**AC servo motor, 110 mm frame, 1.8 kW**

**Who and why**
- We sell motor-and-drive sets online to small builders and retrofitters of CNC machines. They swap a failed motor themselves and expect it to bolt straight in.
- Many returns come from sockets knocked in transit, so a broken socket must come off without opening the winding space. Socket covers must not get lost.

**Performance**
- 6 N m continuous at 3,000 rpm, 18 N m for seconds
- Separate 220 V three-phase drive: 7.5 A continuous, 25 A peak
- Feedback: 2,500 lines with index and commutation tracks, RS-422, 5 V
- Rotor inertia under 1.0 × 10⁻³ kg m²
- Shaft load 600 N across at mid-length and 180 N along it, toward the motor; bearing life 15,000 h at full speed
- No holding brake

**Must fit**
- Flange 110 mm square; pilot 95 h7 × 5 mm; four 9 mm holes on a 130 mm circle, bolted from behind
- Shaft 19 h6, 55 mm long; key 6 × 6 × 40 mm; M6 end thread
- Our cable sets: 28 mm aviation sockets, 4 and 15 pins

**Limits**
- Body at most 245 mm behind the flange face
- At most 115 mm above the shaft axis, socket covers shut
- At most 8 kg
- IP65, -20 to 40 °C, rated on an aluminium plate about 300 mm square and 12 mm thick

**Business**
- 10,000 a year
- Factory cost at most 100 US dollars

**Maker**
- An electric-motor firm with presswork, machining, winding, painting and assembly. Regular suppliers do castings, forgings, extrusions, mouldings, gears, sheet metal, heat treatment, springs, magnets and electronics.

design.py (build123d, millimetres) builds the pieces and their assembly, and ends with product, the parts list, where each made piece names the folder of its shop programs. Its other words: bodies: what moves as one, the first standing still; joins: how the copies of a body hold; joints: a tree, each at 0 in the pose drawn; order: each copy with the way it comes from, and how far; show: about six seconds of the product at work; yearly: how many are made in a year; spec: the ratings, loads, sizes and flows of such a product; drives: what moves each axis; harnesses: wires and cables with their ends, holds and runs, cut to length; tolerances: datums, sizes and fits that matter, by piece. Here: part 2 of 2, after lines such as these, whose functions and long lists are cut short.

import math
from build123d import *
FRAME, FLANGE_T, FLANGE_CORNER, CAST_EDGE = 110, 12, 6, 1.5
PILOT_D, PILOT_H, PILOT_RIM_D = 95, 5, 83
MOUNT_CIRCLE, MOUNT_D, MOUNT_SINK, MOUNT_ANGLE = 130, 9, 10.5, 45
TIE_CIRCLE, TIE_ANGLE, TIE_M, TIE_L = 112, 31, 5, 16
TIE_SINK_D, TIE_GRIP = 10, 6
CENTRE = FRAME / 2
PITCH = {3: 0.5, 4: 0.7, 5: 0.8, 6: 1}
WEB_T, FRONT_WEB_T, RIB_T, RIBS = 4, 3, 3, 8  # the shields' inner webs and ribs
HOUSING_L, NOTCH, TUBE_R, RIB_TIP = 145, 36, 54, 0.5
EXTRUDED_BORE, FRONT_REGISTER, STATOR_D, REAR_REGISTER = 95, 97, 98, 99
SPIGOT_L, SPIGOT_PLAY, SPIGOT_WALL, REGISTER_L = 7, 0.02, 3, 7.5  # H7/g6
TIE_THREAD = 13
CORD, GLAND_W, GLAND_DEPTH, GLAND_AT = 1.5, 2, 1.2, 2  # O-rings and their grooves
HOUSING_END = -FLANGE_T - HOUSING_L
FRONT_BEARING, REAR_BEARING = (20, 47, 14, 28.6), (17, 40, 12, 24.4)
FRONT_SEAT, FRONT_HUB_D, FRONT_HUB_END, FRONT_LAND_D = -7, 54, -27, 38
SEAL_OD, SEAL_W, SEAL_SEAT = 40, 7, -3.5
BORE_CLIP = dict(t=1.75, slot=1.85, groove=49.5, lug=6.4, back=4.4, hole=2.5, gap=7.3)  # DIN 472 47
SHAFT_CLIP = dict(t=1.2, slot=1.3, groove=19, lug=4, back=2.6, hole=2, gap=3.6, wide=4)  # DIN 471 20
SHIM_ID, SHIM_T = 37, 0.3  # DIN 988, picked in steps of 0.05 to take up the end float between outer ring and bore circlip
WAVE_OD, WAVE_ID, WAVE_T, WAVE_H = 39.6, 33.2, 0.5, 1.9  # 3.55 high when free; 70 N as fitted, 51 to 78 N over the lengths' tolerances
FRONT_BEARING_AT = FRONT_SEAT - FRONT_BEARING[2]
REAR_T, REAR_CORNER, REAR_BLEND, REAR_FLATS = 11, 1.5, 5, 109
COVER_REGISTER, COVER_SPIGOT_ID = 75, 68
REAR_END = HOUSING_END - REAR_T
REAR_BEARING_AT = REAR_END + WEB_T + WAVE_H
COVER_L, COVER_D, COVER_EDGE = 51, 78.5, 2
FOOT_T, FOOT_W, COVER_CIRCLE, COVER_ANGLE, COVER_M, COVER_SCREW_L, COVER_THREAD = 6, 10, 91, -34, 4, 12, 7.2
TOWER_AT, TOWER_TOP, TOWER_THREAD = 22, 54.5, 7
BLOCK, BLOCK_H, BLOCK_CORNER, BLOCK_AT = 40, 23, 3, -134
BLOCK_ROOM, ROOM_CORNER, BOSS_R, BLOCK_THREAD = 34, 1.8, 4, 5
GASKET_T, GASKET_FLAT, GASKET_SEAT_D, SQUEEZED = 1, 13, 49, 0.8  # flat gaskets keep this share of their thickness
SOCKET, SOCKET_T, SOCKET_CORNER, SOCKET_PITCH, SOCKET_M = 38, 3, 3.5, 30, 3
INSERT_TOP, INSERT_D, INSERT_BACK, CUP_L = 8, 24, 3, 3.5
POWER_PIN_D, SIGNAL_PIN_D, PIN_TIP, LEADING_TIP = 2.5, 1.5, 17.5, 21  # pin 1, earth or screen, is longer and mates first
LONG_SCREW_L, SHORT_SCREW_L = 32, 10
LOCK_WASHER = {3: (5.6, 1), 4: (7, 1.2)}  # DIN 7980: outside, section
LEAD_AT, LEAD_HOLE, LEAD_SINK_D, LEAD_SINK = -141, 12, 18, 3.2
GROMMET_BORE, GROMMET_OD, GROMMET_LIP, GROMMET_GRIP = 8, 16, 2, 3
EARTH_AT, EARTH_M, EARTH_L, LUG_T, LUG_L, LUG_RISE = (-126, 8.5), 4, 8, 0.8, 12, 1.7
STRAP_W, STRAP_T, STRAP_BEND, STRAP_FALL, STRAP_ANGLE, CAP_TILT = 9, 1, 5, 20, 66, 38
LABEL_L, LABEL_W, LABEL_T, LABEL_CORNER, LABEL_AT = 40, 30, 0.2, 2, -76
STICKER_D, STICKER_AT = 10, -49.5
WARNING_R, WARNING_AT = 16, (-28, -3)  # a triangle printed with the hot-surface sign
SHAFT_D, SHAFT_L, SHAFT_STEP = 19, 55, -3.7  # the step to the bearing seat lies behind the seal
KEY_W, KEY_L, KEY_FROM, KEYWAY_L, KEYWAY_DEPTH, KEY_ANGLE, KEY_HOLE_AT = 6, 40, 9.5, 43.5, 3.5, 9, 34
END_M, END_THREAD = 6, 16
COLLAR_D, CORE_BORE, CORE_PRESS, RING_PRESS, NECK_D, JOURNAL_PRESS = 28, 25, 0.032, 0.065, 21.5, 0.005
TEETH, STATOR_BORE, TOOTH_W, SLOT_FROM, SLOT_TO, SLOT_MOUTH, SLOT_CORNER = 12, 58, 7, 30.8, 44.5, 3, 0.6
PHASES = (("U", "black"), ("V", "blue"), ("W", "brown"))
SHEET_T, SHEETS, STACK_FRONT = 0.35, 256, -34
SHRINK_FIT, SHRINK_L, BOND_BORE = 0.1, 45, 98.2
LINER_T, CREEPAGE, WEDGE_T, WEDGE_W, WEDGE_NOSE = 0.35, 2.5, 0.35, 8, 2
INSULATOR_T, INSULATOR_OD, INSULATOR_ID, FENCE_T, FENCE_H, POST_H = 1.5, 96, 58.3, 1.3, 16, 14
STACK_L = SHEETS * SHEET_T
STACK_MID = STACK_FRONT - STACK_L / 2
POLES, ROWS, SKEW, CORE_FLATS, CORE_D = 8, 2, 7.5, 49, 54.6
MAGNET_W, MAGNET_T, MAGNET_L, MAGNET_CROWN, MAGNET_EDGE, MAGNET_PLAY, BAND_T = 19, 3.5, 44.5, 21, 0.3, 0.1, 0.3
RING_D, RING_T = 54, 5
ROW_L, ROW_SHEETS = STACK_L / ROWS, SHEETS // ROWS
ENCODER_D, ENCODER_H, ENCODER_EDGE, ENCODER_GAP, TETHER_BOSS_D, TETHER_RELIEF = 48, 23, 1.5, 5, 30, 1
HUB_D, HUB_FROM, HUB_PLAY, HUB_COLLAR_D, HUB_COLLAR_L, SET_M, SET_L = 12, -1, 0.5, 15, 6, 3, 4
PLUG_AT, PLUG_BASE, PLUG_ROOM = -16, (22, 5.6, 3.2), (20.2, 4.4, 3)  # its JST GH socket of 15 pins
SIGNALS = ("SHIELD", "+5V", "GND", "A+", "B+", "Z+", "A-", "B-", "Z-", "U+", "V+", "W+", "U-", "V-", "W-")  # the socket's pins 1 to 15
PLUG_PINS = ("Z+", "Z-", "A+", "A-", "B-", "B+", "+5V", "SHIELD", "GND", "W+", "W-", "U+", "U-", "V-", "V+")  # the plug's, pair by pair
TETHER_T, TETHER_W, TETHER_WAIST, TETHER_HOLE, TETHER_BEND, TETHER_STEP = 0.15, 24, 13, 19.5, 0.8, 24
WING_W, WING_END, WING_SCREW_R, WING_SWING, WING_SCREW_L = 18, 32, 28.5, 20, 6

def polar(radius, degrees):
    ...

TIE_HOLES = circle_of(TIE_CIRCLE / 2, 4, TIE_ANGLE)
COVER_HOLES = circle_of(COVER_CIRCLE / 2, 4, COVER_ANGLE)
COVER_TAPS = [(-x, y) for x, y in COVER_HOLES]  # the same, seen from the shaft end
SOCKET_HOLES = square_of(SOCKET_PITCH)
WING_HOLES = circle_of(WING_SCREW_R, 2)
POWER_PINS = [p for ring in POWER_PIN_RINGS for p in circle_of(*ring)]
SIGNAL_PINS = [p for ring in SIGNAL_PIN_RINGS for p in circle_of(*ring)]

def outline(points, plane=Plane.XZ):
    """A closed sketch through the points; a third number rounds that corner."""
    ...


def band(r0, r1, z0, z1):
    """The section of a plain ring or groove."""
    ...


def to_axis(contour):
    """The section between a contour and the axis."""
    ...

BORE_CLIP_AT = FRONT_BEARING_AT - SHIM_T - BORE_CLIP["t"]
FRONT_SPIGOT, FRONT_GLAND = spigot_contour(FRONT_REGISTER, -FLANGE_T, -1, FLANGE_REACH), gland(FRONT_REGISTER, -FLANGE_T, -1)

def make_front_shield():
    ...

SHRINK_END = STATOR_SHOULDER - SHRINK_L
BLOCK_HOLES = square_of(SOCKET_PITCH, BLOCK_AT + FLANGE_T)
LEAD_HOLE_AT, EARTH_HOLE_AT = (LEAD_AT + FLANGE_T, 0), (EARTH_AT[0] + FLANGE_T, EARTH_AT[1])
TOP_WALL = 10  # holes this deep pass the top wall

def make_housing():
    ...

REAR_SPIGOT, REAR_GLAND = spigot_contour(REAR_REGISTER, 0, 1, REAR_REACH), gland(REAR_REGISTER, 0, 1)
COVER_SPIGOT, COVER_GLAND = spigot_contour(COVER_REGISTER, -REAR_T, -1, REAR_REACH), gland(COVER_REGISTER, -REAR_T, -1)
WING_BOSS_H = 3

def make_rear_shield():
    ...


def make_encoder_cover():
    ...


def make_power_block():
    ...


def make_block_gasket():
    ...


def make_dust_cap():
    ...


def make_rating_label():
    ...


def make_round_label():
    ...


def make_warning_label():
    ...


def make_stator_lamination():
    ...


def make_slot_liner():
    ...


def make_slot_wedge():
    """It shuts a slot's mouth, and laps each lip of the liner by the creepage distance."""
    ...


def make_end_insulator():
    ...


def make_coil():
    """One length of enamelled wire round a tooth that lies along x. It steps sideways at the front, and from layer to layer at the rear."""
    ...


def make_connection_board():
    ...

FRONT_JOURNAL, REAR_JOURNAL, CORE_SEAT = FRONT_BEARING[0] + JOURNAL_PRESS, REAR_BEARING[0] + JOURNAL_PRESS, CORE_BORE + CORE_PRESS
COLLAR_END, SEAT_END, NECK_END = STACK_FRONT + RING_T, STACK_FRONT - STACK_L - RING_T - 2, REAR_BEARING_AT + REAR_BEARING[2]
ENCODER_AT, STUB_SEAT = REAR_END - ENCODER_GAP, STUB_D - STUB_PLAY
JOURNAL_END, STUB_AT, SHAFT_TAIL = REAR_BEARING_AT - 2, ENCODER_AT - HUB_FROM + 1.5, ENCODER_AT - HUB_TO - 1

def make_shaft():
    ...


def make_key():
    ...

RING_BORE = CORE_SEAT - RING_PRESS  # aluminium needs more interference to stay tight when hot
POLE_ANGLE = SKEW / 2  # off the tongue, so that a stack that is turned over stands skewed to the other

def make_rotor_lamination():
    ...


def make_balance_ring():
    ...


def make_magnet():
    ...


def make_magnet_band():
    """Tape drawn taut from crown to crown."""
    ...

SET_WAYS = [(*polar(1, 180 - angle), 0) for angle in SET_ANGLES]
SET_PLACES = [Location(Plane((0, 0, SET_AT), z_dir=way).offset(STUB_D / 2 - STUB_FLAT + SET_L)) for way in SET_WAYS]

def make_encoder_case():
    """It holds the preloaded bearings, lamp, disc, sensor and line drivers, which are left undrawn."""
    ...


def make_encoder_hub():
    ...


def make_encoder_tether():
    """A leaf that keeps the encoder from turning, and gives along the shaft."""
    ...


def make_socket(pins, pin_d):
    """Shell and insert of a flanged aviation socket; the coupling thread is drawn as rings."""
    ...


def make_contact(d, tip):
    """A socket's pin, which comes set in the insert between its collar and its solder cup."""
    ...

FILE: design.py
def raceway(r, z0, z1):
    """The inner ring's outside, with the groove that the balls run in."""
    return [(r - depth * (z1 - z0), z0 + at * (z1 - z0)) for at, depth in ((0, 0), (0.3, 0), (0.43, 0.08), (0.57, 0.08), (0.7, 0), (1, 0))]


def make_bearing_inner(bore, outside, width, middle):
    with BuildPart() as ring:
        revolve(outline([(bore / 2, 0), *raceway(middle / 2, 0, width), (bore / 2, width)]), Axis.Z)
        chamfer(ring.edges().filter_by(GeomType.CIRCLE).group_by(SortBy.RADIUS)[0], width / 20)
    return ring.part


def make_bearing_outer(bore, outside, width, middle):
    """The outer ring, with the balls' room and both seals."""
    with BuildPart() as ring:
        revolve(band((outside + bore - middle) / 2, outside / 2, 0, width), Axis.Z)
        chamfer(ring.edges().filter_by(GeomType.CIRCLE).group_by(SortBy.RADIUS)[-1], width / 20)
        revolve(outline([(outside / 2 - 1, 0.3), *raceway(middle / 2, 0.3, width - 0.3), (outside / 2 - 1, width - 0.3)]), Axis.Z)
    return ring.part


def make_shaft_seal():
    r, room = SHAFT_D / 2, (SEAL_OD - SHAFT_D) / 2
    case = [(0.93, 0), (1, 0.1), (1, 0.9), (0.93, 1), (0.8, 1), (0.76, 0.95), (0.76, 0.28)]
    lips = [(0.3, 0.28), (0.25, 0.42), (0.3, 0.56), (0.3, 0.76), (0.36, 0.8), (0.36, 0.88), (0.3, 0.95), (0.23, 0.95), (0, 0.72),
            (0.2, 0.28), (0.2, 0.18), (0, 0.1), (0, 0.04), (0.22, 0)]
    with BuildPart() as seal:
        with BuildSketch(Plane.XZ):
            Polygon(*[(r + a * room, b * SEAL_W) for a, b in case], *[(r + a * SEAL_W, b * SEAL_W) for a, b in lips], align=None)
            with Locations((r + 0.34 * SEAL_W, 0.66 * SEAL_W)):  # garter spring
                Circle(0.07 * SEAL_W)
        revolve(axis=Axis.Z)
    return seal.part


def make_bore_circlip(t, slot, groove, lug, back, hole, gap):
    outer = groove / 2
    reach, across = outer - lug + hole, gap / 2 + hole
    turn = math.asin(across / reach)
    with BuildPart() as ring:
        with BuildSketch() as flat:
            Circle(outer + back)
            with Locations((0, -0.2 * back)):
                Circle(outer - 0.8 * back, mode=Mode.SUBTRACT)
            with Locations(Rot(0, 0, math.degrees(turn))):
                with Locations((-gap / 4, -outer)):
                    Rectangle(2 * hole + gap / 2, 2 * lug)
            mirror(about=Plane.YZ)
            Circle(outer, mode=Mode.INTERSECT)
            Rectangle(gap, 2 * outer, align=(Align.CENTER, Align.MAX), mode=Mode.SUBTRACT)
            fillet(flat.vertices(), 0.2 * back)
            with Locations(*[(side * across, -reach * math.cos(turn)) for side in (-1, 1)]):
                Circle(hole / 2, mode=Mode.SUBTRACT)
        extrude(amount=t)
    return ring.part


def make_shaft_circlip(t, slot, groove, lug, back, hole, gap, wide):
    inner, across = groove / 2, (gap + wide) / 2
    down = math.sqrt((inner + lug - hole) ** 2 - across**2)
    with BuildPart() as ring:
        with BuildSketch() as flat:
            with Locations((0, 0.2 * back)):
                Circle(inner + 0.8 * back)
            with Locations((-across, -0.6 * inner), (across, -0.6 * inner)):
                Rectangle(wide, inner + lug, align=(Align.CENTER, Align.MAX))
            Circle(inner + lug, mode=Mode.INTERSECT)
            Circle(inner, mode=Mode.SUBTRACT)
            Rectangle(gap, inner + 2 * lug, align=(Align.CENTER, Align.MAX), mode=Mode.SUBTRACT)
            fillet(flat.vertices(), 0.15 * back)
            with Locations((-across, -down), (across, -down)):
                Circle(hole / 2, mode=Mode.SUBTRACT)
        extrude(amount=t)
    return ring.part


def make_shim():
    with BuildPart() as shim:
        revolve(band(SHIM_ID / 2, FRONT_BEARING[1] / 2 - 0.1, 0, SHIM_T), Axis.Z)
    return shim.part


def make_wave_washer():
    wave = (WAVE_H - WAVE_T) / 2
    rims = [Edge.make_spline([(*polar(d / 2, a), wave + polar(wave, 3 * a)[0]) for a in range(0, 360, 10)], periodic=True)
            for d in (WAVE_ID, WAVE_OD)]
    with BuildPart() as washer:
        extrude(Face.make_surface_from_curves(*rims), amount=WAVE_T, dir=(0, 0, 1))
    return washer.part


def o_ring_bore(register):
    return math.floor(register - 2 * GLAND_DEPTH)


def make_o_ring(register):
    """Stretched into its groove."""
    with BuildPart() as ring:
        Torus((register - GLAND_DEPTH) / 2, CORD / 2)
    return ring.part


def make_grommet():
    bore, neck, lip, under = GROMMET_BORE / 2, LEAD_HOLE / 2, GROMMET_OD / 2, -GROMMET_GRIP - GROMMET_LIP
    with BuildPart() as grommet:
        revolve(outline([(bore, GROMMET_LIP, 0.8), (lip, GROMMET_LIP, 0.8), (lip, 0, 0.8), (neck, 0), (neck, -GROMMET_GRIP),
                         (lip, -GROMMET_GRIP, 0.8), (lip, under, 0.8), (bore, under, 0.8)]), Axis.Z)
    return grommet.part


def make_earth_lug():
    with BuildPart() as lug:
        with BuildSketch():
            Circle(EARTH_M)
            Rectangle(LUG_L - 4, 3, align=(Align.MIN, Align.CENTER))
            Circle(EARTH_M / 2 + 0.15, mode=Mode.SUBTRACT)
        extrude(amount=LUG_T)
        with BuildSketch(Plane.YZ.offset(LUG_L)):  # crimp barrel
            with Locations((0, LUG_RISE)):
                Circle(2 * LUG_T)
                Circle(LUG_T, mode=Mode.SUBTRACT)
        extrude(amount=-5)
    return lug.part


def shank(size, length):
    return [(0.38 * size, -length), (size / 2, 0.12 * size - length), (size / 2, 0)]


def make_cap_screw(size, length):
    head, key = {4: (7, 3), 5: (8.5, 4)}[size]  # ISO 4762
    with BuildPart() as screw:
        revolve(to_axis([*shank(size, length), (head / 2, 0), (head / 2, 0.9 * size), (head / 2 - 0.08 * size, size)]), Axis.Z)
        with BuildSketch(Plane.XY.offset(size)):
            RegularPolygon(key / 2, 6, major_radius=False)
        extrude(amount=-0.55 * size, mode=Mode.SUBTRACT)
    return screw.part


def make_pan_screw(size, length):
    head, high = {3: (5.6, 2.4), 4: (8, 3.1)}[size]  # ISO 7045
    with BuildPart() as screw:
        revolve(to_axis([*shank(size, length), (head / 2, 0), (head / 2, high, 0.55 * high)]), Axis.Z)
        for plane in (Plane.XZ, Plane.YZ):
            extrude(outline([(-0.3 * head, high), (-0.1 * head, 0.35 * high), (0.1 * head, 0.35 * high), (0.3 * head, high)], plane),
                    amount=0.06 * head, both=True, mode=Mode.SUBTRACT)
    return screw.part


def make_set_screw(size, length):
    with BuildPart() as screw:  # ISO 4026
        revolve(to_axis(shank(size, length)), Axis.Z)
        with BuildSketch():
            RegularPolygon(size / 4, 6, major_radius=False)
        extrude(amount=-size / 2, mode=Mode.SUBTRACT)
    return screw.part


def make_lock_washer(size):
    outside, section = LOCK_WASHER[size]
    with BuildPart() as washer:
        revolve(band(outside / 2 - section, outside / 2, 0, section), Axis.Z)
        with Locations(Location((outside / 2, 0, section / 2), (30, 0, 0))):
            Box(outside / 2, 0.2, 4 * section, mode=Mode.SUBTRACT)
    return washer.part


# ---------------------------------------------------------------- places
def on_axis(x, turn=0):
    """On the motor's axis at x: z toward the shaft end, y up."""
    return Location(Plane((x, 0, CENTRE), x_dir=(0, 1, 0), z_dir=(1, 0, 0))) * Rot(0, 0, turn)


OVER = Rot(0, 180, 0)
SHAFT = on_axis(0, -KEY_ANGLE)
COVER = on_axis(REAR_END) * OVER
ENCODER, HUB = on_axis(ENCODER_AT) * OVER, SHAFT * Pos(0, 0, ENCODER_AT) * OVER
POWER_SEAT = Pos(BLOCK_AT, 0, FRAME + BLOCK_H)
SIGNAL_SEAT = Pos(REAR_END - TOWER_AT, 0, CENTRE + TOWER_TOP)
POWER_SOCKET, SIGNAL_SOCKET = (seat * Pos(0, 0, SQUEEZED * STRAP_T) for seat in (POWER_SEAT, SIGNAL_SEAT))
GROMMET = Pos(LEAD_AT, 0, FRAME - LEAD_SINK)
EARTH = Location((*EARTH_AT, FRAME), (0, 0, -90))
BOARD = on_axis(STACK_FRONT - STACK_L - POST_H) * OVER
TOOTH_PLACES = [on_axis(STACK_MID, 360 * k / TEETH) for k in range(TEETH)]
SLOT_PLACES = [place * Rot(0, 0, 180 / TEETH) for place in TOOTH_PLACES]
WEDGE = Location(Plane.YZ.offset(SLOT_FROM + LINER_T))
ROW_PLACES = [SHAFT * Pos(0, 0, STACK_MID), SHAFT * Pos(0, 0, STACK_MID) * OVER]
MAGNET_PLACES = [row * Rot(0, 0, POLE_ANGLE + 360 * k / POLES) * Pos(0, 0, (ROW_L - MAGNET_L) / 2)
                 for row in ROW_PLACES for k in range(POLES)]
WASHER_T = LOCK_WASHER[SOCKET_M][1]

if __name__ == "__main__":
    lamination, liner, insulator, coil = make_stator_lamination(), make_slot_liner(), make_end_insulator(), make_coil()
    rotor_sheet, magnet, magnet_band, balance_ring = make_rotor_lamination(), make_magnet(), make_magnet_band(), make_balance_ring()
    tie_screw, cover_screw, washer = make_cap_screw(TIE_M, TIE_L), make_cap_screw(COVER_M, COVER_SCREW_L), make_lock_washer(SOCKET_M)
    long_screw, short_screw = make_pan_screw(SOCKET_M, LONG_SCREW_L), make_pan_screw(SOCKET_M, SHORT_SCREW_L)
    wing_screw, set_screw = make_pan_screw(SOCKET_M, WING_SCREW_L), make_set_screw(SET_M, SET_L)
    power_pin, signal_pin = make_contact(POWER_PIN_D, PIN_TIP), make_contact(SIGNAL_PIN_D, PIN_TIP)
    dust_cap, wedge = make_dust_cap(), make_slot_wedge()
    assembly = Compound(children=[
        on_axis(-FLANGE_T) * make_housing(),  # Housing-1
        on_axis(0) * make_front_shield(),  # Front shield-1
        on_axis(HOUSING_END) * make_rear_shield(),  # Rear shield-1
        COVER * make_encoder_cover(),  # Encoder cover-1
        *[on_axis(TIE_GRIP - FLANGE_T) * Pos(x, y) * tie_screw for x, y in TIE_HOLES],  # Shield screw, thread lock
        *[on_axis(HOUSING_END - TIE_GRIP) * Pos(x, y) * OVER * tie_screw for x, y in TIE_HOLES],  # Shield screw, thread lock
        *[COVER * Pos(x, y, FOOT_T) * cover_screw for x, y in COVER_HOLES],  # Cover screw, thread lock
        on_axis(FRONT_GLAND[1] + GLAND_W / 2) * make_o_ring(FRONT_REGISTER),  # Front O-ring-1
        on_axis(HOUSING_END + REAR_GLAND[1] + GLAND_W / 2) * make_o_ring(REAR_REGISTER),  # Rear O-ring-1
        on_axis(HOUSING_END + COVER_GLAND[1] + GLAND_W / 2) * make_o_ring(COVER_REGISTER),  # Cover O-ring-1
        on_axis(SEAL_SEAT) * make_shaft_seal(),  # Shaft seal-1
        Pos(LABEL_AT, 0, FRAME) * make_rating_label(),  # Rating label-1
        Pos(STICKER_AT, 0, FRAME) * make_round_label(),  # Round label-1
        Pos(*WARNING_AT, FRAME) * make_warning_label(),  # Warning label-1

        *[on_axis(STACK_FRONT - (k + 1) * SHEET_T) * lamination for k in range(SHEETS)],  # Stator lamination
        *[place * liner for place in SLOT_PLACES],  # Slot liner
        *[place * WEDGE * wedge for place in SLOT_PLACES],  # Slot wedge
        on_axis(STACK_FRONT) * insulator,  # End insulator-1
        on_axis(STACK_FRONT - STACK_L) * OVER * insulator,  # End insulator-2
        *[place * coil for place in TOOTH_PLACES],  # Stator coil
        BOARD * make_connection_board(),  # Connection board-1

        SHAFT * make_shaft(),  # Shaft-1
        Location((KEY_FROM, 0, CENTRE), (-KEY_ANGLE, 0, 0)) * Pos(0, 0, SHAFT_D / 2 - KEYWAY_DEPTH) * make_key(),  # Key-1
        *[row * Pos(0, 0, k * SHEET_T) * rotor_sheet for row in ROW_PLACES for k in range(ROW_SHEETS)],  # Rotor lamination
        *[place * magnet for place in MAGNET_PLACES],  # Rotor magnet
        *[place * magnet_band for place in ROW_PLACES],  # Magnet band
        *[on_axis(x) * balance_ring for x in (STACK_FRONT, STACK_FRONT - STACK_L - RING_T)],  # Balance ring
        on_axis(FRONT_BEARING_AT) * make_bearing_inner(*FRONT_BEARING),  # Front bearing inner-1
        on_axis(FRONT_BEARING_AT) * make_bearing_outer(*FRONT_BEARING),  # Front bearing outer-1
        on_axis(FRONT_BEARING_AT - SHIM_T) * make_shim(),  # Bearing shim-1
        on_axis(BORE_CLIP_AT) * make_bore_circlip(**BORE_CLIP),  # Bore circlip-1
        on_axis(FRONT_SEAT) * make_shaft_circlip(**SHAFT_CLIP),  # Shaft circlip-1
        on_axis(REAR_BEARING_AT) * make_bearing_inner(*REAR_BEARING),  # Rear bearing inner-1
        on_axis(REAR_BEARING_AT) * make_bearing_outer(*REAR_BEARING),  # Rear bearing outer-1
        on_axis(REAR_BEARING_AT - WAVE_H) * make_wave_washer(),  # Wave washer-1

        GROMMET * make_grommet(),  # Grommet-1
        EARTH * make_earth_lug(),  # Earth lug-1
        EARTH * Pos(0, 0, LUG_T) * make_lock_washer(EARTH_M),  # Earth washer-1
        EARTH * Pos(0, 0, LUG_T + LOCK_WASHER[EARTH_M][1]) * make_pan_screw(EARTH_M, EARTH_L),  # Earth screw-1
        Pos(BLOCK_AT, 0, FRAME) * make_block_gasket(),  # Block gasket-1
        Pos(BLOCK_AT, 0, FRAME) * make_power_block(),  # Power block-1
        *[seat * dust_cap for seat in (POWER_SEAT, SIGNAL_SEAT)],  # Dust cap
        POWER_SOCKET * make_socket(POWER_PINS, POWER_PIN_D),  # Power socket-1
        POWER_SOCKET * Pos(*POWER_PINS[0]) * make_contact(POWER_PIN_D, LEADING_TIP),  # Earth contact-1
        *[POWER_SOCKET * Pos(x, y) * power_pin for x, y in POWER_PINS[1:]],  # Power contact
        SIGNAL_SOCKET * make_socket(SIGNAL_PINS, SIGNAL_PIN_D),  # Encoder socket-1
        SIGNAL_SOCKET * Pos(*SIGNAL_PINS[0]) * make_contact(SIGNAL_PIN_D, LEADING_TIP),  # Screen contact-1
        *[SIGNAL_SOCKET * Pos(x, y) * signal_pin for x, y in SIGNAL_PINS[1:]],  # Signal contact
        *[socket * Pos(x, y, SOCKET_T) * washer for socket in (POWER_SOCKET, SIGNAL_SOCKET) for x, y in SOCKET_HOLES],  # Lock washer
        *[POWER_SOCKET * Pos(x, y, SOCKET_T + WASHER_T) * long_screw for x, y in SOCKET_HOLES],  # Block screw
        *[SIGNAL_SOCKET * Pos(x, y, SOCKET_T + WASHER_T) * short_screw for x, y in SOCKET_HOLES],  # Socket screw

        ENCODER * make_encoder_case(),  # Encoder case-1
        ENCODER * make_encoder_tether(),  # Encoder tether-1
        HUB * make_encoder_hub(),  # Encoder hub-1
        *[HUB * place * set_screw for place in SET_PLACES],  # Hub screw, thread lock
        *[COVER * Pos(x, y, TETHER_T) * washer for x, y in WING_HOLES],  # Lock washer
        *[COVER * Pos(x, y, TETHER_T + WASHER_T) * wing_screw for x, y in WING_HOLES],  # Tether screw
    ])

# ---------------------------------------------------------------- product
def copies(name, last, first=1):
    return [f"{name}-{k}" for k in range(first, last + 1)]


def made(folder, material, finish, **more):
    return {"folder": folder, "material": material, "finish": finish, **more}


def bought(name, material, finish, grams, **more):
    return {"bought": name, "material": material, "finish": finish, "grams": grams, **more}


def threads(size, depth, way, mouths):
    return [{"male": False, "d": size, "pitch": PITCH[size], "from": list(at), "to": [a + depth * w for a, w in zip(at, way)]}
            for at in mouths]


def fit(d, z, size, **more):
    return {"at": [d / 2, 0, z], "size": size, **more}


def spigot_fit(register, face, way, size):
    """The lands on both sides of a spigot's O-ring."""
    return [fit(register - SPIGOT_PLAY, face + way * z, size) for z in (GLAND_AT - 1, GLAND_AT + GLAND_W + 1)]


def length(r, z, within=0.05):
    return {"at": [0, -r, z], "place": within}


def drawing(seat, register, *features):
    return {"general": "ISO 2768-mK", "datums": [seat, register], "features": list(features)}


def put(names, way=None, travel=30, **more):
    return {"put": [names] if isinstance(names, str) else names, **({"from": way, "travel": travel} if way else {}), **more}


AHEAD, BEHIND, ABOVE, BELOW = [1, 0, 0], [-1, 0, 0], [0, 0, 1], [0, 0, -1]
BLACK = "#2a292b paint"
POWER_UNIT = "aviation socket YD28, flanged, 4 pins, 500 V 25 A"
SIGNAL_UNIT = "aviation socket YD28, flanged, 15 pins, 250 V 5 A"
ENCODER_UNIT = ("incremental encoder 48 mm with leaf tether, 8 mm hollow shaft, 2500 lines, 8-pole UVW, RS-422, 5 V 0.25 A, to 105 C, "
                "index and rising U edge within 3 degrees of where a tapped hole of the hub points at a wing")
LAMINATIONS, LINERS, COILS = copies("Stator lamination", SHEETS), copies("Slot liner", TEETH), copies("Stator coil", TEETH)
WEDGES, MAGNETS = copies("Slot wedge", TEETH), copies("Rotor magnet", POLES * ROWS)
STACKS = [copies("Rotor lamination", (k + 1) * ROW_SHEETS, k * ROW_SHEETS + 1) for k in range(ROWS)]
POWER_CONTACTS = ["Earth contact-1", *copies("Power contact", len(POWER_PINS) - 1)]
SIGNAL_CONTACTS = ["Screen contact-1", *copies("Signal contact", len(SIGNAL_PINS) - 1)]


# ---------------------------------------------------------------- wiring
# Supply, both from the separate drive, which also holds the fuses, the overload trip and the stop circuit:
#   U, V, W   220 V three-phase, 6 A rated, 20 A for 18 N m: power socket pins 2 to 4, phase leads, connection board, four coils each, star
#   PE        power socket pin 1, earth lead, screw in the housing; bare joint faces and screws bond shields, cover, block and sockets
#   +5V, GND  5 V, 0.25 A: encoder socket pins 2 and 3, encoder leads, encoder
#   A, B, Z, U, V, W   RS-422 pairs from the encoder, encoder leads, encoder socket pins 4 to 15, to the drive's feedback input
POWER_WIRE, RATED_VOLTS, RATED_AMPS = "1 mm2 PTFE", 220, 6
SIGNAL_COLOURS = {"SHIELD": "clear", "+5V": "red", "GND": "black", "A+": "blue", "B+": "green", "Z+": "yellow",
                  "U+": "brown", "V+": "grey", "W+": "orange"}  # each pair's other wire is white
# Ways through the grommet and behind the connection board
LEAD_WAYS, LEAD_PLANE, LEAD_R, LEAD_PITCH, LEAD_ANGLE = [(-1.3, -2.3), (-2.7, 0), (-1.3, 2.3)], -148, 37, 2.6, 78
TOOTH_ANGLE, BUNDLE_D = 360 // TEETH, 4


def spot(place, *at):
    return [round(c, 2) for c in (place * Pos(*at)).position]


def about_axis(x, radius, degrees):
    return spot(on_axis(x, degrees), radius, 0, 0)


def soldered(copy, at, out, **more):
    return {"on": copy, "by": "solder", "at": at, "out": out, **more}


def cup(socket, pin):
    return spot(socket, *pin, -INSERT_BACK - CUP_L)


def dressed(start, way, end):
    return {"via": [start, 0, *way, end], "dressed": True}


def phase_lead(k):
    """From the connection board up through the grommet, where it is bonded. A loose turn in the power block lets the socket lift off."""
    (phase, colour), place, half = PHASES[k], GROMMET * Pos(*LEAD_WAYS[k]), TOOTH_ANGLE // 2
    way = [about_axis(LEAD_PLANE, LEAD_R + k * LEAD_PITCH, a) for a in range(LEAD_ANGLE, k * TOOTH_ANGLE + half // 2, -half)]
    turn = [spot(Pos(BLOCK_AT, 0, FRAME), *polar(11, 90 * k + 140 - 55 * n), 5.5 + 1.5 * n) for n in range(4)]
    return {"name": f"Phase lead {phase}", "after": "Earth screw-1",
            "ends": {"pin": soldered(POWER_CONTACTS[k + 1], cup(POWER_SOCKET, POWER_PINS[k + 1]), BELOW),
                     "board": {"board": "Connection board-1", "ref": f"J{k + 1}", "out": BEHIND}},
            "holds": {"bond": {"by": "glue", "on": "Grommet-1", "at": spot(place, 0, 0, -GROMMET_GRIP / 2), "along": BELOW}},
            "runs": [["pin", 68, *turn[::-1], "bond"], dressed("bond", way, "board")],
            "wires": [[phase, "pin.1", "board.1", f"{POWER_WIRE} {colour}", RATED_AMPS]]}


def earth_lead():
    """It lies in one loose turn inside the power block."""
    turn = [spot(Pos(BLOCK_AT, 0, FRAME), *polar(13, -70 - 55 * k), 3 + 2 * k) for k in range(5)]
    return {"name": "Earth lead", "after": "Earth screw-1",
            "ends": {"lug": {"on": "Housing-1", "drawn": "Earth lug-1", "by": f"ring M{EARTH_M}",
                             "at": spot(EARTH, LUG_L, 0, LUG_RISE), "out": [0, -1, 0]},
                     "pin": soldered(POWER_CONTACTS[0], cup(POWER_SOCKET, POWER_PINS[0]), BELOW)},
            "runs": [["lug", 80, *turn, "pin"]],
            "wires": [["PE", "lug.1", "pin.1", f"{POWER_WIRE} green-yellow"]]}


def encoder_leads():
    """Bonded to the encoder's side, clear of the turning hub, and long enough to be plugged in with the cover held off."""
    cups = {str(k): cup(SIGNAL_SOCKET, pin) for k, pin in enumerate(SIGNAL_PINS, 1)}
    back, side = ENCODER_AT - ENCODER_H, (ENCODER_D + BUNDLE_D) / 2
    return {"name": "Encoder leads", "after": "Hub screw, thread lock-2",
            "ends": {"plug": {"on": "Encoder case-1", "by": f"JST GH {len(PLUG_PINS)}", "out": BEHIND, "row": [0, 1, 0],
                              "at": spot(ENCODER, 0, PLUG_AT, ENCODER_H + PLUG_BASE[2])},
                     "socket": soldered("Encoder socket-1", cup(SIGNAL_SOCKET, (0, 0)), BELOW, pins=cups)},
            "holds": {"bond": {"by": "glue", "on": "Encoder case-1", "at": about_axis(back + BUNDLE_D, side, 0), "along": ABOVE}},
            # the wires are twisted pair by pair, not as one bundle
            "runs": [{"via": ["plug", 50, about_axis(back - 9, side, -45), "bond", 72, about_axis(back - 9, side + 4, 55), "socket"],
                      "cover": "twisted"}],
            "wires": [[net, f"plug.{PLUG_PINS.index(net) + 1}", f"socket.{k}", f"AWG28 PTFE {SIGNAL_COLOURS.get(net, 'white')}",
                       0.25 if net in ("+5V", "GND") else 0.02] for k, net in enumerate(SIGNALS, 1)]}


product = {
    "name": "AC servo motor, 110 mm frame, 1.8 kW",
    "yearly": 10000,
    "pieces": {
        "Housing": made("housing", "aluminium 6063-T6", BLACK, threads=[
            *threads(TIE_M, TIE_THREAD, (0, 0, -1), [(x, y, 0) for x, y in TIE_HOLES]),
            *threads(TIE_M, TIE_THREAD, (0, 0, 1), [(x, y, -HOUSING_L) for x, y in TIE_HOLES]),
            *threads(SOCKET_M, BLOCK_THREAD, (0, -1, 0), [(x, CENTRE, z) for z, x in BLOCK_HOLES]),
            *threads(EARTH_M, TOP_WALL, (0, -1, 0), [(EARTH_HOLE_AT[1], CENTRE, EARTH_HOLE_AT[0])])]),
        # the front shield is painted black, and only its machined faces are bright
        "Front shield": made("front_shield", "aluminium A380", "aluminium", inside=BLACK),
        "Rear shield": made("rear_shield", "aluminium A380", BLACK, threads=[
            *threads(COVER_M, COVER_THREAD, (0, 0, 1), [(x, y, -REAR_T) for x, y in COVER_TAPS]),
            *threads(SOCKET_M, WEB_T + WING_BOSS_H, (0, 0, 1), [(x, y, -REAR_T) for x, y in WING_HOLES])]),
        "Encoder cover": made("encoder_cover", "aluminium A380", BLACK,
                              threads=threads(SOCKET_M, TOWER_THREAD, (0, -1, 0), [(x, TOWER_TOP, TOWER_AT + z) for x, z in SOCKET_HOLES])),
        "Power block": made("power_block", "aluminium A380", BLACK),
        "Block gasket": made("block_gasket", "rubber NBR", "black rubber"),
        "Dust cap": made("dust_cap", "rubber NBR", "black rubber"),
        "Rating label": made("rating_label", "PET", "white plastic"),
        "Round label": made("round_label", "PET", "white plastic"),
        "Warning label": made("warning_label", "PET", "#f2c200 plastic"),
        "Stator lamination": made("stator_lamination", "electrical steel M270-35A", "steel"),
        "Slot liner": made("slot_liner", "PET", "#ece6d0 plastic", flexible=True),
        "Slot wedge": made("slot_wedge", "PET", "#ece6d0 plastic"),
        "End insulator": made("end_insulator", "PA6-GF30 V0", "black plastic"),
        # the coil's wire is limp while a needle winds it round its tooth, and rigid once varnished
        "Stator coil": made("coil", "copper", "copper", flexible=True),
        "Connection board": made("connection_board", "FR4", "#1d3a2a plastic"),
        "Shaft": made("shaft", "steel C45", "bright steel", threads=threads(END_M, END_THREAD, (0, 0, -1), [(0, 0, SHAFT_L)])),
        "Rotor lamination": made("rotor_lamination", "electrical steel M270-35A", "steel"),
        "Balance ring": made("balance_ring", "aluminium 6061-T6", "aluminium"),

        "Key": bought("parallel key GB/T 1096 C 6 x 6 x 40, steel C45", "steel C45", "bright steel", 10.8),
        "Rotor magnet": bought("neodymium magnet N38SH, loaf segment 19 x 3.5 x 44.5, nickel plated", "neodymium", "nickel", 17.5),
        "Magnet band": bought("aramid banding tape with epoxy, class F", "aramid", "#c9b25a plastic", 3.2),
        # the bearings are 2RS C3, greased for life; they are listed by size alone
        "Front bearing inner": {"bought": "BEARING 6204"},
        "Front bearing outer": {"bought": "BEARING 6204"},
        "Rear bearing inner": {"bought": "BEARING 6203"},
        "Rear bearing outer": {"bought": "BEARING 6203"},
        "Bearing shim": bought("shim ring DIN 988 37 x 47 x 0.3", "steel", "bright steel", 1.5),
        "Bore circlip": bought("bore circlip DIN 472 47 x 1.75, groove 49.5 x 1.85", "spring steel", "blackened spring steel", 6.5),
        "Shaft circlip": bought("shaft circlip DIN 471 20 x 1.2, groove 19 x 1.3", "spring steel", "blackened spring steel", 1.3),
        "Wave washer": bought("wave spring washer for bearing 6203, 39.6 x 33.2 x 0.5, 70 N", "spring steel", "bright steel", 1.4,
                              flexible=True),
        "Shaft seal": bought("rotary shaft seal 19 x 40 x 7, type AS, FKM", "rubber", "black rubber", 13),
        "Front O-ring": {"bought": f"ORING {o_ring_bore(FRONT_REGISTER):g}x{CORD}"},
        "Rear O-ring": {"bought": f"ORING {o_ring_bore(REAR_REGISTER):g}x{CORD}"},
        "Cover O-ring": {"bought": f"ORING {o_ring_bore(COVER_REGISTER):g}x{CORD}"},
        "Grommet": bought("rubber grommet for a 12 mm hole, 12 x 8, 3 mm panel, silicone", "silicone", "black rubber", 1, flexible=True),
        "Earth lug": bought("bare crimp ring terminal M4, DIN 46234 4-1", "copper", "tin", 0.6),
        "Power socket": bought(POWER_UNIT, "zinc", BLACK, 48),
        "Power contact": bought(POWER_UNIT, "brass", "silver", 1.1),
        "Earth contact": bought(POWER_UNIT, "brass", "silver", 1.2),
        "Encoder socket": bought(SIGNAL_UNIT, "zinc", BLACK, 48),
        "Signal contact": bought(SIGNAL_UNIT, "brass", "silver", 0.4),
        "Screen contact": bought(SIGNAL_UNIT, "brass", "silver", 0.4),
        "Encoder case": bought(ENCODER_UNIT, "aluminium", "black plastic", 85),
        "Encoder hub": bought(ENCODER_UNIT, "stainless steel", "stainless steel", 17, threads=[
            hole for place, (x, y, _) in zip(SET_PLACES, SET_WAYS) for hole in threads(SET_M, SET_L, (-x, -y, 0), [place.position])]),
        "Encoder tether": bought(ENCODER_UNIT, "stainless spring steel 301", "stainless steel", 1.2),
        "Shield screw, thread lock": {"bought": f"ISO4762 M{TIE_M}x{TIE_L}", "finish": "zinc steel"},
        "Cover screw, thread lock": {"bought": f"ISO4762 M{COVER_M}x{COVER_SCREW_L}", "finish": "blackened steel"},
        "Hub screw, thread lock": {"bought": f"ISO4026 M{SET_M}x{SET_L}", "finish": "blackened steel"},
        "Block screw": {"bought": f"ISO7045 M{SOCKET_M}x{LONG_SCREW_L}", "finish": "zinc steel"},
        "Socket screw": {"bought": f"ISO7045 M{SOCKET_M}x{SHORT_SCREW_L}", "finish": "zinc steel"},
        "Tether screw": {"bought": f"ISO7045 M{SOCKET_M}x{WING_SCREW_L}", "finish": "zinc steel"},
        "Earth screw": {"bought": f"ISO7045 M{EARTH_M}x{EARTH_L}", "finish": "zinc steel"},
        "Lock washer": bought("spring lock washer M3, DIN 7980, square section, 3.1 x 5.6 x 1", "zinc steel", "zinc steel", 0.1),
        "Earth washer": bought("spring lock washer M4, DIN 7980, square section, 4.1 x 7 x 1.2", "zinc steel", "zinc steel", 0.2),
    },
    "bodies": {
        "frame": ["Housing-1"],
        "rotor": ["Shaft-1", "Key-1", *STACKS[0], *STACKS[1], *MAGNETS, *copies("Magnet band", ROWS), *copies("Balance ring", 2),
                  "Front bearing inner-1", "Rear bearing inner-1", "Shaft circlip-1",
                  "Encoder hub-1", *copies("Hub screw, thread lock", 2)],
    },
    "joins": [
        # three seams along the notches weld the whole stack at once; they are listed sheet to sheet
        *[[a, b, "weld"] for a, b in zip(LAMINATIONS, LAMINATIONS[1:])],
        *[[LAMINATIONS[k], "Housing-1", "press" if k * SHEET_T < SHRINK_L else "glue"] for k in range(0, SHEETS, 50)],
        *[[liner, LAMINATIONS[0], "glue"] for liner in LINERS],
        ["End insulator-1", LAMINATIONS[0], "glue"], ["End insulator-2", LAMINATIONS[-1], "glue"],
        *[[piece, liner, "glue"] for coil, wedge, liner in zip(COILS, WEDGES, LINERS) for piece in (coil, wedge)],
        ["Connection board-1", "End insulator-2", "glue"], *[[coil, "Connection board-1", "solder"] for coil in COILS],
        # laser seams along the ribs weld each rotor stack; they are listed sheet to sheet
        *[[a, b, "weld"] for stack in STACKS for a, b in zip(stack, stack[1:])],
        *[[piece, "Shaft-1", "press"] for piece in (*STACKS[0], *STACKS[1], *copies("Balance ring", 2), "Key-1",
                                                    "Front bearing inner-1", "Rear bearing inner-1")],
        # each magnet is bonded to its whole stack
        *[[magnet, piece, "glue"] for k, magnet in enumerate(MAGNETS)
          for piece in (STACKS[k // POLES][ROW_SHEETS // 2], f"Magnet band-{k // POLES + 1}")],
        ["Shaft seal-1", "Front shield-1", "press"], ["Grommet-1", "Housing-1", "snap"],
        ["Bore circlip-1", "Front shield-1", "snap"], ["Shaft circlip-1", "Shaft-1", "snap"],
        ["Rating label-1", "Housing-1", "glue"], ["Round label-1", "Housing-1", "glue"],
        ["Warning label-1", "Housing-1", "glue"],
    ],
    "joints": [{"name": "shaft", "type": "hinge", "on": "frame", "moves": "rotor", "at": [0, 0, CENTRE], "axis": AHEAD}],
    "drives": [{"joint": "shaft", "by": ["Stator coil-1", "Rotor magnet-1"], "rated": 6, "peak": 18, "speed": 18000, "brake": False}],
    "harnesses": [*map(phase_lead, range(len(PHASES))), earth_lead(), encoder_leads()],
    "order": [
        put("Housing-1"),

        {"group": "stator", "steps": [
            put(LAMINATIONS[0]), *[put(sheet, BEHIND, 2) for sheet in LAMINATIONS[1:]],
            put(LINERS, BEHIND, 100), put("End insulator-1", AHEAD), put("End insulator-2", BEHIND),
            *[put(coil, in_place="wound") for coil in COILS], put(WEDGES, AHEAD, 115), put("Connection board-1", BEHIND)]},
        # the varnished stator is coated with one-part epoxy and keyed on a fixture by its top notch; it goes in to its shoulder
        # with the housing at 160 C, and cures at 130 C, so that the bond line is under pressure at every running temperature
        put("@stator", BEHIND, 140),
        put("Grommet-1", ABOVE), put("Earth lug-1", ABOVE), put("Earth washer-1", ABOVE), put("Earth screw-1", ABOVE),
        put("Block gasket-1", ABOVE), put("Power block-1", ABOVE), put("Dust cap-1", ABOVE, 60),
        put(["Power socket-1", *POWER_CONTACTS], ABOVE),
        put(copies("Lock washer", 4), ABOVE), put(copies("Block screw", 4), ABOVE, 60),
        {"group": "rotor", "steps": [
            put("Shaft-1"), put("Balance ring-1", BEHIND, 180),
            *[step for k, stack in enumerate(STACKS, 1) for step in (
                {"group": f"stack {k}", "steps": [put(stack[0]), *[put(sheet, AHEAD if k == 1 else BEHIND, 2) for sheet in stack[1:]]]},
                put(f"@stack {k}", BEHIND, 180))],
            put("Balance ring-2", BEHIND, 180),
            *[put(magnet, list(place.x_axis.direction), 10) for magnet, place in zip(MAGNETS, MAGNET_PLACES)],
            *[put(wrap, in_place="wound") for wrap in copies("Magnet band", ROWS)],
            # the rotor is magnetised in a fixture keyed on the drive keyway: the poles in line with the stub's flats are those
            # that U's teeth attract with current from U to V and W, so that at electrical zero one flat points at a tether wing
            put(["Rear bearing inner-1", "Rear bearing outer-1"], BEHIND, 60),
            {"group": "front end", "steps": [
                put("Front shield-1"), put(["Front bearing inner-1", "Front bearing outer-1"], BEHIND), put("Bearing shim-1", BEHIND),
                put("Bore circlip-1", BEHIND), put("Front O-ring-1", BEHIND)]},
            put("@front end", AHEAD, 90), put("Shaft circlip-1", AHEAD, 70)]},
        put("@rotor", AHEAD, 200), put(copies("Shield screw, thread lock", 4), AHEAD),
        {"group": "rear end", "steps": [put("Rear shield-1"), put("Wave washer-1", AHEAD), put("Rear O-ring-1", AHEAD),
                                        put("Cover O-ring-1", BEHIND)]},
        put("@rear end", BEHIND, 60), put(copies("Shield screw, thread lock", 8, 5), BEHIND),
        # a thin sleeve over the shaft end keeps the keyway's edges off the seal's lip
        put("Shaft seal-1", AHEAD, 65),
        # the hub slides on its stub until the tether lies flat, and is locked last, so that no length error strains the leaf
        put(["Encoder case-1", "Encoder hub-1", "Encoder tether-1"], BEHIND, 40),
        put(copies("Lock washer", 10, 9), BEHIND), put(copies("Tether screw", 2), BEHIND, 40),
        *[put(f"Hub screw, thread lock-{k}", list((HUB * place).z_axis.direction), 10) for k, place in enumerate(SET_PLACES, 1)],
        # phasing: direct current from U to V and W holds the rotor at electrical zero; the case is turned in the tether's slots
        # until the U track switches, and the tether screws are tightened
        {"group": "cover", "steps": [
            put("Encoder cover-1"), put("Dust cap-2", ABOVE, 60), put(["Encoder socket-1", *SIGNAL_CONTACTS], ABOVE),
            put(copies("Lock washer", 8, 5), ABOVE), put(copies("Socket screw", 4), ABOVE)]},
        put("@cover", BEHIND, 45), put(copies("Cover screw, thread lock", 4), BEHIND, 60),
        put("Key-1", [0, *polar(1, 90 - KEY_ANGLE)], 10), put(["Rating label-1", "Round label-1", "Warning label-1"], ABOVE),
    ],
    "show": [{"move": {"shaft": 90}, "seconds": 0.7}, {"move": {"shaft": 180}, "seconds": 0.7}, {"move": {"shaft": 360}, "seconds": 0.8},
             {"move": {"shaft": 0}, "seconds": 1}, {"move": {"shaft": 1440}, "seconds": 3, "steady": True}],
    "tolerances": {
        "Housing": drawing([0, CENTRE - 2, 0], [FRONT_REGISTER / 2, 0, -4],
                           fit(FRONT_REGISTER, -4, "H7"), fit(STATOR_D, SHRINK_END + 10, "JS7", position=0.04),
                           fit(BOND_BORE, SHRINK_END - 10, "H8"),
                           fit(REAR_REGISTER, 4 - HOUSING_L, "H7", position=0.04), length(CENTRE - 2, -HOUSING_L)),
        "Front shield": drawing([0, CENTRE - 1, -FLANGE_T], [FRONT_SPIGOT[2][0], 0, -FLANGE_T - 1],
                                *spigot_fit(FRONT_REGISTER, -FLANGE_T, -1, "js6"),
                                fit(FRONT_BEARING[1], FRONT_SEAT - 5, "H7", position=0.03, ra=0.8),
                                fit(PILOT_D, 2, "h7", position=0.04), fit(SEAL_OD, 0, "H8"),
                                length(FRONT_LAND_D / 2 + 2, FRONT_SEAT), length(BORE_CLIP["groove"] / 2 - 0.5, BORE_CLIP_AT)),
        "Rear shield": drawing([0, CENTRE - 1, 0], [REAR_SPIGOT[2][0], 0, 1], *spigot_fit(REAR_REGISTER, 0, 1, "js6"),
                               fit(REAR_BEARING[1], 0, "H7", position=0.03, ra=0.8), *spigot_fit(COVER_REGISTER, -REAR_T, -1, "js7"),
                               length(WAVE_ID / 2, WEB_T - REAR_T)),
        "Encoder cover": drawing([0, -COVER_D / 2, 0], [COVER_REGISTER / 2, 0, 3], fit(COVER_REGISTER, 3, "H8")),
        "Stator lamination": drawing([STATOR_D / 2 - 2, 0, 0], [(STATOR_D + SHRINK_FIT) / 2, 0, SHEET_T / 2],
                                     fit(STATOR_D + SHRINK_FIT, SHEET_T / 2, [-0.05, 0.05])),
        "Shaft": drawing([COLLAR_D / 2 - 2, 0, FRONT_BEARING_AT], [FRONT_JOURNAL / 2, 0, FRONT_SEAT - 5],
                         fit(SHAFT_D, SHAFT_L / 2, "h6", position=0.02, ra=0.4), fit(FRONT_JOURNAL, FRONT_SEAT - 5, "js5", ra=0.4),
                         fit(REAR_JOURNAL, NECK_END - 5, "js5", position=0.02, ra=0.4), fit(CORE_SEAT, STACK_MID, "js5"),
                         fit(STUB_SEAT, STUB_AT - 10, "js6", position=0.02), length(NECK_D / 2 - 1, NECK_END)),
        "Rotor lamination": drawing([CORE_FLATS / 2 - 2, 0, 0], [CORE_BORE / 2, 0, SHEET_T / 2], fit(CORE_BORE, SHEET_T / 2, "JS7")),
        "Balance ring": drawing([RING_D / 2 - 2, 0, RING_T], [RING_BORE / 2, 0, RING_T / 2], fit(RING_BORE, RING_T / 2, "JS7")),
    },
    "spec": {"grams": 6700, "volts": RATED_VOLTS, "watts": 1800, "ip": 65, "rpm": 3000, "celsius": [-20, 40],
             "size": [SHAFT_L + COVER_L - REAR_END, None, None], "mates": [["Front shield-1", f"PCD {MOUNT_CIRCLE}"]],
             "loads": [{"on": "Shaft-1", "newtons": 600, "way": BELOW, "at": [SHAFT_L / 2, 0, CENTRE]},
                       {"on": "Shaft-1", "newtons": 180, "way": BEHIND, "at": [SHAFT_L, 0, CENTRE]},
                       {"joint": "shaft", "newton_metres": 18}]},
}
